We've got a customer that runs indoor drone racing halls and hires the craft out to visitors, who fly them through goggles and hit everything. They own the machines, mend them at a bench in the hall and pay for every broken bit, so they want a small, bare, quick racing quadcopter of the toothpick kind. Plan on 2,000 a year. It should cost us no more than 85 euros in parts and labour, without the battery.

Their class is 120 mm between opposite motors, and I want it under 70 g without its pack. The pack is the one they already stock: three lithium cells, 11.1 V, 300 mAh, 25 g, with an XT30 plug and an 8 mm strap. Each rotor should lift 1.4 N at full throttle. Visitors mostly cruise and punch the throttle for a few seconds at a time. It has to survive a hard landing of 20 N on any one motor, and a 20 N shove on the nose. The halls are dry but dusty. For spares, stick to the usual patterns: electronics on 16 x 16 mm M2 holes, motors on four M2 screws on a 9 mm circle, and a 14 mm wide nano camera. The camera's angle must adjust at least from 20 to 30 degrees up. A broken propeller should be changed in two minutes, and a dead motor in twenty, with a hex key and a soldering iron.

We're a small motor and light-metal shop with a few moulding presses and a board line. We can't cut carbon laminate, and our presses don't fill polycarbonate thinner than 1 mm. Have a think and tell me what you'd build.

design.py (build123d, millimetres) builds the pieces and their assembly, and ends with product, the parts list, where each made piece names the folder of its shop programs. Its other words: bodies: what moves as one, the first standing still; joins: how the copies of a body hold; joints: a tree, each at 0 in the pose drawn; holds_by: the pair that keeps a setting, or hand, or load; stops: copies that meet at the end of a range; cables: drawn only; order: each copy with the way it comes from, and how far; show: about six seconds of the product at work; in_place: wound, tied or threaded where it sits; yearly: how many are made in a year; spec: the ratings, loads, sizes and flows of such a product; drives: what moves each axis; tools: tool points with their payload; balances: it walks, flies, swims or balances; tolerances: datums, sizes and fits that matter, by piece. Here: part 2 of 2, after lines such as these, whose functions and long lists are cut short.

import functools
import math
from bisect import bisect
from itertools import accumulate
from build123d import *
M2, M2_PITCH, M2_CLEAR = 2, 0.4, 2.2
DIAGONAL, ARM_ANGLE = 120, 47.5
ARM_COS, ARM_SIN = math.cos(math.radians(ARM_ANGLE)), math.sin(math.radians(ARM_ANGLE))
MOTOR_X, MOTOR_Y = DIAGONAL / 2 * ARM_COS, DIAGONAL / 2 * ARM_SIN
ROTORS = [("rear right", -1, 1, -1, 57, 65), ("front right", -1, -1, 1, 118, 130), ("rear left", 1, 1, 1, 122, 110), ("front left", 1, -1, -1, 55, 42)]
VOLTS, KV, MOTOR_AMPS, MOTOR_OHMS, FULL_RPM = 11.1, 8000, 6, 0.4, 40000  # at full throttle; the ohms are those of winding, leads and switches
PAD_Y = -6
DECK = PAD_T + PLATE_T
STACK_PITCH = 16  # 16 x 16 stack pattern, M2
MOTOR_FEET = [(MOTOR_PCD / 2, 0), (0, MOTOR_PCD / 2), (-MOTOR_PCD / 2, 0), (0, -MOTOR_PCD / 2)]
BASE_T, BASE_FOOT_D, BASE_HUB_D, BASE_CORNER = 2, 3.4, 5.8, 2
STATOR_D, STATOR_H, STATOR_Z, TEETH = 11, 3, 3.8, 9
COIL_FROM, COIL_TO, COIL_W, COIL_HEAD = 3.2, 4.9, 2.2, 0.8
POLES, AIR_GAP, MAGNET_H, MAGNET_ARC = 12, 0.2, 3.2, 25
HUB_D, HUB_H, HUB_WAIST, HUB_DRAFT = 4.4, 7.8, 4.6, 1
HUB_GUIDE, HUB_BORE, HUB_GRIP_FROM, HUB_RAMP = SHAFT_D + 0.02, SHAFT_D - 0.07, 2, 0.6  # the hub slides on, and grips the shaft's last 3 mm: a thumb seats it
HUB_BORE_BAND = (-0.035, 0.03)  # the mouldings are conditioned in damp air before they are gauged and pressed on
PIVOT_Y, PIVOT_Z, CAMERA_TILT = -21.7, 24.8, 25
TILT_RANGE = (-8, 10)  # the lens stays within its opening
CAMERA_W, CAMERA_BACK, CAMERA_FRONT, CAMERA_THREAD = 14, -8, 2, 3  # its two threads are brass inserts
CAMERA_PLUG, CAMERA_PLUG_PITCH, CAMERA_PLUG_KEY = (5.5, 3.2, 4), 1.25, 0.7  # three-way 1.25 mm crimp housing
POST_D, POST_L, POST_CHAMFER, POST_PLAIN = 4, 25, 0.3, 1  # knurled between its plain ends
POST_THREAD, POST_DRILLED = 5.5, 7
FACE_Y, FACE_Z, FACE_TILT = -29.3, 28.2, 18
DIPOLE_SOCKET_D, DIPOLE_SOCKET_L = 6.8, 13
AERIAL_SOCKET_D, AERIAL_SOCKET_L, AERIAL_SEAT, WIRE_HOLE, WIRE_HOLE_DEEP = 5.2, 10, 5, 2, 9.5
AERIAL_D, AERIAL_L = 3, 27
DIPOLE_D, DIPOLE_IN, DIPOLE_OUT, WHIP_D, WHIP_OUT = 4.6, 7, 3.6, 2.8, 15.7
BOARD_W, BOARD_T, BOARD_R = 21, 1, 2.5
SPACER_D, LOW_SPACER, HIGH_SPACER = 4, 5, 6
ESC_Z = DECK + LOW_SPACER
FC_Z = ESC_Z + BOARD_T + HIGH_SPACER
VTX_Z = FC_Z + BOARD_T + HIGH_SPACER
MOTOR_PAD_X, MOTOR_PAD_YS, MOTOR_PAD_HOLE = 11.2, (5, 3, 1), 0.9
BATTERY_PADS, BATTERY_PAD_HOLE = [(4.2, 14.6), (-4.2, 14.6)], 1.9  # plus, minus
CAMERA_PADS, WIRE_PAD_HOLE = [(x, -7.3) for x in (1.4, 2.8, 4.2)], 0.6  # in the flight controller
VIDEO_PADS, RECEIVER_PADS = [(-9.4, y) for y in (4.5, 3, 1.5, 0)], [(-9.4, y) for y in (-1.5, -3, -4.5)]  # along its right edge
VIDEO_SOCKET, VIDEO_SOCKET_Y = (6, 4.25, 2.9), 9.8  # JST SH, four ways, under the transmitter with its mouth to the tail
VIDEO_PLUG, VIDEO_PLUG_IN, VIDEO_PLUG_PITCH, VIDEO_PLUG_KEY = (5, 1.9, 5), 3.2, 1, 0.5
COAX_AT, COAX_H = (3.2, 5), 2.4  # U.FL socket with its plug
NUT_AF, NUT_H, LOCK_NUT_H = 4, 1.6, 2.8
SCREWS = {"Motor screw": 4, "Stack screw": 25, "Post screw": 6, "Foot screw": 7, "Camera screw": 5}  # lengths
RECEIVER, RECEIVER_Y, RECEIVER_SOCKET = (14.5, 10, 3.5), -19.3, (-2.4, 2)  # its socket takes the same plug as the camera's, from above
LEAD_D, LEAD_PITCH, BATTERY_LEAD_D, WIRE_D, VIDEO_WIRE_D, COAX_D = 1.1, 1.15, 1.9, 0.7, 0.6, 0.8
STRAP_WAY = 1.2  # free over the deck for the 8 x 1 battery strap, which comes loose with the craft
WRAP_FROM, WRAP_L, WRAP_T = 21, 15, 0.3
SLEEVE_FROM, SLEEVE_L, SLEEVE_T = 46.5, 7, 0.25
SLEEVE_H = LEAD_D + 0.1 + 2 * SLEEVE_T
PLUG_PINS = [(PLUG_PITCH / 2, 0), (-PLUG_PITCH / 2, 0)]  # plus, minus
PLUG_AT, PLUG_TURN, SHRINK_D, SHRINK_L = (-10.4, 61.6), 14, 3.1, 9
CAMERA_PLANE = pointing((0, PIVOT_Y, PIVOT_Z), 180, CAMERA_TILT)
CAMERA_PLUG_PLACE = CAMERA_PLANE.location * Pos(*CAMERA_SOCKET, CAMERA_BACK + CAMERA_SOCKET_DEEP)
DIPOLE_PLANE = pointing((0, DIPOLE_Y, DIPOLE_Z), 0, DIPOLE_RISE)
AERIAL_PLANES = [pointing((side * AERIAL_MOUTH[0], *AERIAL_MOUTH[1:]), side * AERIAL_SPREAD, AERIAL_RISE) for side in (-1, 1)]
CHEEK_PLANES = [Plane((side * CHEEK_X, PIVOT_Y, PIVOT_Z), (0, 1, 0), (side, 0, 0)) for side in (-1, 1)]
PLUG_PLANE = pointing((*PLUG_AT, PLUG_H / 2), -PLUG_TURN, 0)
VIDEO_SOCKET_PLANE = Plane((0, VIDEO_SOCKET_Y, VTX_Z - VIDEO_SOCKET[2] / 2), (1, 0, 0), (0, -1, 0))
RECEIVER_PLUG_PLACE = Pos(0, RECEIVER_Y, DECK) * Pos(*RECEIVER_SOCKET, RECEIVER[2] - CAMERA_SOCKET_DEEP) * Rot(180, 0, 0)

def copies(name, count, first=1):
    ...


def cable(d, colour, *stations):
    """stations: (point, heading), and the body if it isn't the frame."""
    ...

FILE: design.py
def motor_lead(side, end, k):
    """From the winding along the arm, round the inside of the stack's column, over the battery strap's way and up into its pad; k = 0 lies toward the flank."""
    inward, across = Vector(-side * ARM_COS, -end * ARM_SIN), Vector(-side * ARM_SIN, end * ARM_COS)
    on_arm = lambda s, z: inward * -s + across * ((k - 1) * LEAD_PITCH) + Vector(0, 0, DECK + z)
    round_column, low = SPACER_D / 2 + 1.5 + k * LEAD_PITCH, DECK + LEAD_D / 2 + 0.1
    pad = Vector(side * MOTOR_PAD_X, end * MOTOR_PAD_YS[k], ESC_Z)
    return cable(LEAD_D, "black",
                 (on_arm(DIAGONAL / 2 - 3.6, STATOR_Z - COIL_HEAD - 0.4), inward + Vector(0, 0, -1)),
                 (on_arm(SLEEVE_FROM + SLEEVE_L - 0.6, SLEEVE_H / 2), inward), (on_arm(SLEEVE_FROM, SLEEVE_H / 2), inward),
                 (on_arm(WRAP_FROM + WRAP_L, low - DECK), inward), (on_arm(WRAP_FROM, low - DECK), inward),
                 ((side * (STACK_PITCH / 2 - 0.34 * round_column), end * (STACK_PITCH / 2 + 0.94 * round_column), low), (-side * 0.94, -end * 0.34, 0)),
                 ((side * (STACK_PITCH / 2 - round_column), end * STACK_PITCH / 2, low + STRAP_WAY / 2), (0, -end, 0.2)),
                 ((side * STACK_PITCH / 2, end * (STACK_PITCH / 2 - round_column - 0.4 * k), low + STRAP_WAY), (side, 0, 0.1)),
                 (pad, (side * 0.25, 0, 1)))


def on(plane, x, y, z):
    return plane.from_local_coords((x, y, z))


def battery_lead(k, colour, bends):
    x, y = BATTERY_PADS[k]
    return cable(BATTERY_LEAD_D, colour, ((x, y, ESC_Z), (-0.05 * x, 0.5, -1)), *bends, (on(PLUG_PLANE, *PLUG_PINS[k], 1 - SHRINK_L), PLUG_PLANE.z_dir), (on(PLUG_PLANE, *PLUG_PINS[k], 0), PLUG_PLANE.z_dir))


def receiver_aerial(side, plane):
    return cable(COAX_D, "grey", ((side * 6, RECEIVER_Y + 3.5, DECK + RECEIVER[2]), (0, 0.4, 1)), ((side * 6, -12, 17), (0, 0, 1)), ((side * 5, -11.6, 23.5), (-side * 0.2, 0.25, 1)),
                 ((side * 1.6, -4, 31.5), (0, 1, 0.25)), ((side * 1.2, 12, 33), (0, 1, 0)), (on(plane, 0, 0, -AERIAL_SEAT - 3), plane.z_dir), (on(plane, 0, 0, AERIAL_L - AERIAL_SEAT - 1), plane.z_dir))


def hairpin(x, y, out, swing):
    """A half turn about x, y between the upper boards, from the low run to the high one. It leans toward swing, which widens its bend."""
    centre, lean = Vector(x, y, (LOOP_LOW + LOOP_HIGH) / 2), Vector(swing) * LOOP_SWING + Vector(0, 0, (LOOP_HIGH - LOOP_LOW) / 2)
    return [(centre - lean, Vector(out)), (centre + Vector(out) * lean.length, lean), (centre + lean, -Vector(out))]


def camera_lead(k, colour):
    """From the plug in a loop between the upper boards, long enough to lift the canopy off and unplug it."""
    x, y = CAMERA_PADS[k]
    start = on(Plane(CAMERA_PLUG_PLACE), (1 - k) * CAMERA_PLUG_PITCH, 0, -CAMERA_PLUG[2])
    turn = [(point, -way) for point, way in reversed(hairpin(x - LOOP_SWING, 2.4, (0, 1), (-1, 0)))]
    return cable(WIRE_D, colour, (start, -CAMERA_PLANE.z_dir, "camera"), ((x - LOOP_SWING, y, LOOP_HIGH), (-0.4, 1, 0)), *turn, ((x, y + 2.2, LOOP_LOW), (0, -1, 0)), ((x, y, FC_TOP), (0, 0, -1)))


def to_edge_pad(x, way, pad):
    """From a low run at x that heads along y, round the inside of the column and down onto its pad."""
    radius = x - pad[0] - WIRE_BEND
    return [((x, pad[1] - way * radius, LOOP_LOW), (0, way, 0)), ((x - radius, pad[1], LOOP_LOW), (-1, 0, 0)), ((*pad, FC_TOP), (0, 0, -1))]


def video_lead(k, colour):
    """Out of its plug, and back under the socket."""
    x, y = (k - 1.5) * VIDEO_PLUG_PITCH - LOOP_SWING, VIDEO_SOCKET_Y - VIDEO_PLUG_IN + VIDEO_PLUG[2]
    turn = [(point, -way) for point, way in reversed(hairpin(x, y, (0, 1), (1, 0)))]
    return cable(VIDEO_WIRE_D, colour, *turn, *to_edge_pad(x - LOOP_SWING, -1, VIDEO_PADS[k]))


def receiver_lead(k, colour):
    """Up from its plug between the camera and the stack."""
    start = on(Plane(RECEIVER_PLUG_PLACE), (1 - k) * CAMERA_PLUG_PITCH, 0, -CAMERA_PLUG[2])
    return cable(WIRE_D, colour, (start, (0, 0, 1)), ((start.X, -BOARD_W / 2 - WIRE_BEND, FC_TOP), (0, 0, 1)), ((start.X, -BOARD_W / 2, LOOP_LOW), (0, 1, 0)), *to_edge_pad(start.X, 1, RECEIVER_PADS[k]))


FC_TOP, WIRE_BEND = FC_Z + BOARD_T, 2.2
LOOP_LOW, LOOP_HIGH, LOOP_SWING = FC_TOP + WIRE_BEND, VIDEO_SOCKET_PLANE.origin.Z, 1.8
LOW = BATTERY_LEAD_D / 2 + 0.05
# Rails and leads
#   VBAT, 11.1 V from a 3S pack (12.6 V full), 24 A peak: XT30 plug, two battery leads, speed controller and its capacitor; 0.5 A on through the pin header.
#   Each motor, 6 A peak: one channel of the speed controller (a gate driver and six 37 A switches), three leads; no brake and no encoder, the channel reads the back EMF.
#   The flight controller caps the throttle at 7.4 V a motor, and cuts it back when the speed controller's shunt reads 24 A; a channel whose rotor stalls switches off.
#   The speed controller's four channels all read its temperature sensor, on its own 3.3 V, and cut their power back before the board overheats.
#   5 V, 2 A from the flight controller's converter, of which 1 A is used: camera (red, black, yellow video) and video transmitter (red, black, yellow video, white control).
#   Logic rail, 0.15 A from 5 V or from USB through a diode each: the flight controller's chips and the receiver (red, black, white serial). USB reaches nothing else.
#   3.3 V: a step-down converter on the speed controller, a regulator on each of the other boards. The four throttle signals and the current pass through the pin header.
#   The three pigtails are soldered to the flight controller before it goes on the stack, and each ends in a keyed plug. Those of camera and receiver are alike and wired alike: plus, ground, signal.
#   There is no stop button: the radio disarms the drives, a lost link does too, and the plug isolates them.
#   There is no fuse, as on all craft of this kind: the flight controller reads the pack's voltage and current, and warns the pilot.
CABLES = [
    *[motor_lead(side, end, k) for _, side, end, *_ in ROTORS for k in range(3)],
    battery_lead(0, "red", [((1.4, 21.5, 3), (-0.35, 1, -0.45)), ((-2.2, 29, LOW), (-0.4, 1, 0)), ((-4.2, 36, LOW), (-0.1, 1, 0))]),
    battery_lead(1, "black", [((-2.4, 20.5, 2), (0, 1, -0.5)), ((-4.6, 28, LOW), (-0.45, 1, 0)), ((-7.6, 36, LOW), (-0.2, 1, 0))]),
    *[camera_lead(k, colour) for k, colour in enumerate(("red", "black", "yellow"))],
    *[receiver_lead(k, colour) for k, colour in enumerate(("red", "black", "white"))],
    *[video_lead(k, colour) for k, colour in enumerate(("yellow", "red", "white", "black"))],
    *[receiver_aerial(side, plane) for side, plane in zip((-1, 1), AERIAL_PLANES)],
    cable(COAX_D, "black", ((COAX_AT[0], COAX_AT[1] + 2.2, VTX_Z + BOARD_T + COAX_H - 0.6), (0, 1, 0)), ((0.2, 10.2, 26.3), (-1, 0, 0.1)), ((-2.8, 7.2, 26.8), (0, -1, 0.1)), ((-2.8, -2, 27.4), (0, -1, 0)),
          ((0.2, -5, 27.6), (1, 0, 0)), ((3.2, -2, 27.8), (0, 1, 0)), ((0, 8, 30.3), (0, 1, 0.5)), (on(DIPOLE_PLANE, 0, 0, -DIPOLE_SOCKET_L + 1), DIPOLE_PLANE.z_dir),
          (on(DIPOLE_PLANE, 0, 0, -DIPOLE_IN), DIPOLE_PLANE.z_dir)),  # one turn of slack lets the dipole hang clear of the rear screw, and the canopy lift off
]


def thread(male, start, end):
    return {"male": male, "d": M2, "pitch": M2_PITCH, "from": list(start), "to": list(end)}


def bought(name, material, finish, grams, **more):
    return {"bought": name, "material": material, "finish": finish, "grams": grams, **more}


RED_ANODISED, BLACK, IVORY = "#a81c1c anodised aluminium", "#1c1c1e plastic", "#f0ece0 plastic"
STATOR, BEARING = "wound stator 1103 for a brushless outrunner motor, 9 teeth, 8000 KV, 12.6 V 6 A", "ball bearing 681X ZZ, 1.5 x 4 x 2"
CAMERA, PLUG = "nano FPV camera 14 x 14 x 16, 1200 lines, 2.1 mm lens, 5 V 0.4 W", "XT30U male plug, 15 A, 30 A peak"
DIPOLE = "5.8 GHz sleeve dipole antenna in shrink tube"
PROPELLERS = ["Propeller CW-1", "Propeller CCW-1", "Propeller CCW-2", "Propeller CW-2"]
THRUST, KNOCK = 1.4, 20  # newtons: one rotor at full throttle, and a hard landing
NUMBERED = list(enumerate(ROTORS, 1))
ABOVE, BELOW = {"from": [0, 0, 1]}, {"from": [0, 0, -1]}


def magnets(n):
    return copies("Rotor magnet", POLES, POLES * (n - 1) + 1)


def motor_joins(n):
    # Bearings and flux ring get retaining compound as well as their press, and the wrap holds by its own adhesive
    return [[f"Stator core-{n}", f"Motor base-{n}", "glue"], *[[ring_, f"Motor base-{n}", "press"] for ring_ in copies("Bearing outer ring", 2, 2 * n - 1)],
            [f"Flux ring-{n}", f"Rotor cap-{n}", "press"], [f"Shaft-{n}", f"Rotor cap-{n}", "press"], *[[pole, f"Flux ring-{n}", "glue"] for pole in magnets(n)],
            [f"Shaft clip-{n}", f"Shaft-{n}", "snap"], [PROPELLERS[n - 1], f"Shaft-{n}", "press"], [f"Lead wrap-{n}", "Plate-1", "glue"]]


def motor_steps(n):
    bearing = lambda k: [f"Bearing outer ring-{k}", f"Bearing inner ring-{k}"]
    return [{"group": f"bell {n}", "steps": [{"put": [f"Rotor cap-{n}"]}, {"put": [f"Shaft-{n}"], **BELOW, "travel": 10}, {"put": [f"Flux ring-{n}"], **BELOW, "travel": 12}, {"put": magnets(n), **BELOW, "travel": 10}]},
            {"group": f"motor {n}", "steps": [{"put": [f"Motor base-{n}"]}, {"put": [f"Stator core-{n}", f"Stator winding-{n}"], **ABOVE, "travel": 8}, {"put": bearing(2 * n - 1), **BELOW, "travel": 4},
                                              {"put": bearing(2 * n), **ABOVE, "travel": 4}, {"put": [f"@bell {n}"], **ABOVE, "travel": 12}, {"put": [f"Thrust washer-{n}"], **BELOW, "travel": 3},
                                              {"put": [f"Shaft clip-{n}"], "from": [-1, 0, 0], "travel": 9}]},
            {"put": [f"@motor {n}"], **ABOVE, "travel": 10}, {"put": copies("Motor screw", 4, 4 * n - 3), **BELOW, "travel": 8}]


def spin(turns):
    return {f"{name} rotor": hand * turns * 360 for name, _, _, hand, *_ in ROTORS}


product = {
    "name": "Toothpick FPV quadcopter, 120 mm",
    "yearly": 2000,
    "pieces": {
        "Plate": {"folder": "plate", "material": "aluminium 7075-T6", "finish": "#2b2b2d anodised aluminium"},
        "Canopy": {"folder": "canopy", "material": "TPU", "finish": "#e23a36 plastic"},
        "Post": {"folder": "post", "material": "aluminium 6061-T6", "finish": RED_ANODISED, "threads": [thread(False, (0, 0, 0), (0, 0, POST_THREAD)), thread(False, (0, 0, POST_L), (0, 0, POST_L - POST_THREAD))]},
        "Propeller CW": {"folder": "propeller_cw", "material": "PA6", "finish": "#ffa238 clear plastic"},
        "Propeller CCW": {"folder": "propeller_ccw", "material": "PA6", "finish": "#ffa238 clear plastic"},
        "Motor base": {"folder": "motor_base", "material": "aluminium 6061-T6", "finish": RED_ANODISED, "threads": [thread(False, (x, y, 0), (x, y, BASE_T)) for x, y in MOTOR_FEET]},
        "Rotor cap": {"folder": "rotor_cap", "material": "aluminium 6061-T6", "finish": RED_ANODISED},
        "Flux ring": {"folder": "flux_ring", "material": "free-cutting steel 11SMnPb30", "finish": "blackened steel"},
        "Shaft": {"folder": "shaft", "material": "stainless steel 420", "finish": "stainless steel"},
        "Antenna tube": {"folder": "antenna_tube", "material": "HDPE", "finish": BLACK},
        "Battery pad": {"folder": "battery_pad", "material": "silicone", "finish": "black rubber"},
        "Speed controller": {"folder": "speed_controller", "material": "FR4", "finish": BLACK},
        "Flight controller": {"folder": "flight_controller", "material": "FR4", "finish": BLACK},
        "Video transmitter": {"folder": "video_transmitter", "material": "FR4", "finish": BLACK},
        "Stator core": bought(STATOR, "electrical steel", "grey steel", 0.9),
        "Stator winding": bought(STATOR, "copper", "copper", 0.7),
        "Rotor magnet": bought("arc magnet N52H for a 1103 brushless motor rotor, 2.6 x 3.2 x 0.5", "neodymium", "nickel", 0.03),
        "Bearing outer ring": bought(BEARING, "steel", "steel", 0.1),
        "Bearing inner ring": bought(BEARING, "steel", "steel", 0.04),
        "Thrust washer": bought("shim washer 1.55 x 2.3 x 0.3, brass", "brass", "brass", 0.006),
        "Shaft clip": bought("E-clip DIN 6799 1.2", "spring steel", "blackened steel", 0.01, flexible=True),
        **{name: bought(f"button head socket screw M2x{length}, 10.9" + ("" if name == "Foot screw" else ", with nylon thread lock patch"), "steel", "blackened steel", round(0.07 + 0.02 * length, 2),
                        threads=[thread(True, (0, 0, 0), (0, 0, -length))]) for name, length in SCREWS.items()},
        "Stack nut": bought("hexagon nut M2, DIN 934, nylon", "nylon", BLACK, 0.02, threads=[thread(False, (0, 0, 0), (0, 0, NUT_H))]),
        "Lock nut": bought("nylon-insert lock nut M2, DIN 985", "steel", "blackened steel", 0.2, threads=[thread(False, (0, 0, 0), (0, 0, LOCK_NUT_H))]),
        "Low spacer": bought(f"round spacer M2 x {LOW_SPACER}, bore 2.2, outside 4, nylon", "nylon", BLACK, 0.05),
        "High spacer": bought(f"round spacer M2 x {HIGH_SPACER}, bore 2.2, outside 4, nylon", "nylon", BLACK, 0.06),
        "Pin header": bought("pin header 1x7, 1.27 mm pitch, straight", "nylon and brass", BLACK, 0.09),
        "Pin socket": bought("pin socket 1x7, 1.27 mm pitch, straight", "nylon and phosphor bronze", BLACK, 0.14),
        "Coax connector": bought("U.FL coaxial socket with its plug", "brass", "gold", 0.06),
        "Video socket": bought("JST SH socket 1x4, 1 mm pitch, side entry, SM04B-SRSS-TB", "nylon", IVORY, 0.09),
        "Video plug": bought("JST SH crimp housing 1x4, 1 mm pitch, keyed, friction lock", "nylon", IVORY, 0.04),
        "Capacitor": bought("electrolytic capacitor 470 uF 25 V, low ESR, 8 x 12", "aluminium", "#3a3a40 plastic", 1.1),
        "Capacitor staking": bought("two-part epoxy potting resin for circuit boards, black", "epoxy resin", BLACK, 0.08),
        "Temperature sensor": bought("analogue temperature sensor, SOT-23, 3.3 V, to 125 C", "epoxy resin", BLACK, 0.01),
        "Receiver": bought("2.4 GHz serial radio receiver in shrink sleeve, 5 V 0.15 W", "FR4", "#3f66c8 plastic", 1),
        "Camera": bought(CAMERA, "ABS", BLACK, 3.2, threads=[thread(False, (side * CAMERA_W / 2, 0, 0), (side * (CAMERA_W / 2 - CAMERA_THREAD), 0, 0)) for side in (-1, 1)]),
        "Camera lens": bought(CAMERA, "glass", "#23252e plastic", 0.3),
        **{name: bought("crimp housing 1x3, 1.25 mm pitch, keyed, friction lock", "nylon", IVORY, 0.05) for name in ("Camera plug", "Receiver plug")},
        "Video dipole": bought(DIPOLE, "brass", "brass", 0.7),
        "Dipole skin": bought(DIPOLE, "polyolefin rubber", "#3c3c3e rubber", 0.1),
        "Antenna cap": bought("vinyl end cap for 3 mm antenna tube", "soft PVC rubber", "#f0402c plastic", 0.14),
        "Lead wrap": bought("cloth adhesive tape, 15 mm", "fabric", "#2e2e30 fabric", 0.07),
        "Lead sleeve": bought("heat-shrink sleeve 3 mm, 7 long", "polyolefin rubber", "black rubber", 0.02),
        "Battery plug": bought(PLUG, "nylon", "#f7d43a plastic", 0.4),
        "Battery plug pin": bought(PLUG, "brass", "gold", 0.3),
        "Plus sleeve": bought("heat-shrink sleeve 3 mm, 9 long, red", "polyolefin rubber", "#e8503c rubber", 0.02),
        "Minus sleeve": bought("heat-shrink sleeve 3 mm, 9 long, black", "polyolefin rubber", "black rubber", 0.02),
    },
    "bodies": {
        "frame": ["Plate-1"],
        **{f"{name} rotor": [f"Rotor cap-{n}", f"Flux ring-{n}", f"Shaft-{n}", f"Thrust washer-{n}", f"Shaft clip-{n}", PROPELLERS[n - 1], *magnets(n), *copies("Bearing inner ring", 2, 2 * n - 1)] for n, (name, *_) in NUMBERED},
        "camera": ["Camera-1", "Camera lens-1", "Camera plug-1", *copies("Camera screw", 2)],
    },
    "joins": [
        *[join for n, _ in NUMBERED for join in motor_joins(n)],
        ["Battery pad-1", "Plate-1", "glue"], ["Receiver-1", "Plate-1", "glue"],  # the pad is self-adhesive and the receiver sits on foam tape
        ["Camera lens-1", "Camera-1", "glue"],  # the lens is screwed in and locked by the camera's maker
        ["Camera plug-1", "Camera-1", "press"], ["Receiver plug-1", "Receiver-1", "press"], ["Video plug-1", "Video socket-1", "press"],  # the plugs' friction locks
        ["Video socket-1", "Video transmitter-1", "solder"], ["Capacitor staking-1", "Capacitor-1", "glue"], ["Capacitor staking-1", "Speed controller-1", "glue"],
        ["Temperature sensor-1", "Speed controller-1", "solder"],
        ["Pin header-1", "Speed controller-1", "solder"], ["Capacitor-1", "Speed controller-1", "solder"], ["Pin socket-1", "Flight controller-1", "solder"], ["Coax connector-1", "Video transmitter-1", "solder"],
        ["Dipole skin-1", "Canopy-1", "press"], *[[f"Antenna tube-{k}", "Canopy-1", "press"] for k in (1, 2)], *[[f"Antenna cap-{k}", f"Antenna tube-{k}", "press"] for k in (1, 2)],
        ["Plus sleeve-1", "Battery plug pin-1", "crimp"], ["Minus sleeve-1", "Battery plug pin-2", "crimp"],  # shrunk on by heat
    ],
    "joints": [
        *[{"name": f"{name} rotor", "type": "hinge", "on": "frame", "moves": f"{name} rotor", "at": [side * MOTOR_X, end * MOTOR_Y, DECK + STATOR_Z], "axis": [0, 0, 1]} for name, side, end, *_ in ROTORS],
        {"name": "camera tilt", "type": "hinge", "on": "frame", "moves": "camera", "at": [0, PIVOT_Y, PIVOT_Z], "axis": [-1, 0, 0], "range": list(TILT_RANGE), "holds_by": ["Canopy-1", "Camera-1"]},
    ],
    "stops": [{"joint": "camera tilt", "at": angle, "between": ["Camera-1", "Canopy-1"]} for angle in TILT_RANGE],
    # 1.19 mN m an ampere: 4 A steady and 6 A peak. At the capped throttle the propeller takes the peak at 40,000 rpm and lifts 1.4 N; in fast flight it runs up to 50,000 on 3 A. The craft hovers at 16,000.
    "drives": [{"joint": f"{name} rotor", "by": [f"Stator core-{n}", magnets(n)[0]], "rated": 0.0047, "peak": 0.007, "speed": 300000} for n, (name, *_) in NUMBERED],
    "tools": [{"on": "Battery pad-1", "at": [0, PAD_Y, 0], "payload_kg": 0.025}],  # the 3S 300 mAh flight pack, which isn't sold with the craft
    "tolerances": {name: {"features": [{"at": [0, 0, (HUB_GRIP_FROM + HUB_H) / 2], "d": HUB_BORE, "size": list(HUB_BORE_BAND)}]} for name in ("Propeller CW", "Propeller CCW")},
    "balances": True,
    "cables": CABLES,

    "order": [
        {"put": ["Plate-1"]},
        *[step for n, _ in NUMBERED for step in motor_steps(n)],
        {"put": copies("Lead sleeve", 4), "in_place": "threaded"},
        {"put": copies("Stack screw", 4), **BELOW, "travel": 26}, {"put": copies("Low spacer", 4), **ABOVE, "travel": 24},
        {"group": "speed controller", "steps": [{"put": ["Speed controller-1"]}, {"put": ["Temperature sensor-1", "Pin header-1", "Capacitor-1"], **ABOVE, "travel": 5}, {"put": ["Capacitor staking-1"], "in_place": "poured"}]},
        {"put": ["@speed controller"], **ABOVE, "travel": 20},
        {"group": "plug", "steps": [{"put": ["Battery plug-1", *copies("Battery plug pin", 2)]}, {"put": ["Plus sleeve-1", "Minus sleeve-1"], "from": list(-PLUG_PLANE.z_dir), "travel": 6}]},
        {"put": ["@plug"], **ABOVE, "travel": 10},
        {"put": copies("Lead wrap", 4), "in_place": "wound"},
        {"put": copies("High spacer", 4), **ABOVE, "travel": 18},
        {"group": "flight controller", "steps": [{"put": ["Flight controller-1"]}, {"put": ["Pin socket-1"], **BELOW, "travel": 4}]},
        {"put": ["@flight controller"], **ABOVE, "travel": 18}, {"put": copies("High spacer", 4, 5), **ABOVE, "travel": 12},
        {"group": "video transmitter", "steps": [{"put": ["Video transmitter-1"]}, {"put": ["Coax connector-1"], **ABOVE, "travel": 4}, {"put": ["Video socket-1"], **BELOW, "travel": 4}]},
        {"put": ["@video transmitter"], **ABOVE, "travel": 6}, {"put": copies("Stack nut", 4), **ABOVE, "travel": 4}, {"put": ["Video plug-1"], "from": [0, 1, 0], "travel": 5},
        {"put": ["Receiver-1"], **ABOVE, "travel": 25}, {"put": ["Receiver plug-1"], **ABOVE, "travel": 4},
        {"put": ["Post-1"], **ABOVE, "travel": 10}, {"put": ["Post screw-1"], **BELOW, "travel": 8},
        {"group": "canopy", "steps": [{"put": ["Canopy-1"]}, {"put": ["Camera-1", "Camera lens-1"], "from": list(-CAMERA_PLANE.z_dir), "travel": 30},
                                      *[{"put": [f"Camera screw-{k}"], "from": list(plane.z_dir), "travel": 7} for k, plane in enumerate(CHEEK_PLANES, 1)],
                                      {"put": ["Camera plug-1"], "from": list(-CAMERA_PLANE.z_dir), "travel": 4}]},
        {"put": ["@canopy"], **ABOVE, "travel": 30}, {"put": ["Post screw-2"], **ABOVE, "travel": 8},
        {"put": ["Video dipole-1", "Dipole skin-1"], "from": list(DIPOLE_PLANE.z_dir), "travel": 12},  # after the screw, over which it stands
        {"put": copies("Foot screw", 2), **BELOW, "travel": 9}, {"put": copies("Lock nut", 2), **ABOVE, "travel": 5},
        *[{"put": [f"{piece}-{k}"], "from": list(plane.z_dir), "travel": 10} for k, plane in enumerate(AERIAL_PLANES, 1) for piece in ("Antenna tube", "Antenna cap")],
        {"put": ["Battery pad-1"], **BELOW, "travel": 5},
        {"put": PROPELLERS, **ABOVE, "travel": 8},
    ],
    "show": [{"move": {"camera tilt": TILT_RANGE[1]}, "seconds": 0.6}, {"move": {"camera tilt": 0}, "seconds": 0.6},
             {"move": spin(1), "seconds": 1.2}, {"move": spin(9), "seconds": 3.6, "steady": True}],
    "spec": {"grams": 57.6, "volts": VOLTS, "mates": [["Plate-1", "holes 16"]],
             "loads": [*[{"on": propeller, "newtons": THRUST, "way": [0, 0, 1]} for propeller in PROPELLERS],
                       {"on": "Motor base-1", "newtons": KNOCK, "way": [0, 0, 1]}, {"on": "Canopy-1", "newtons": KNOCK, "way": [0, 1, 0], "at": [0, FACE_Y, FACE_Z]}]},
}
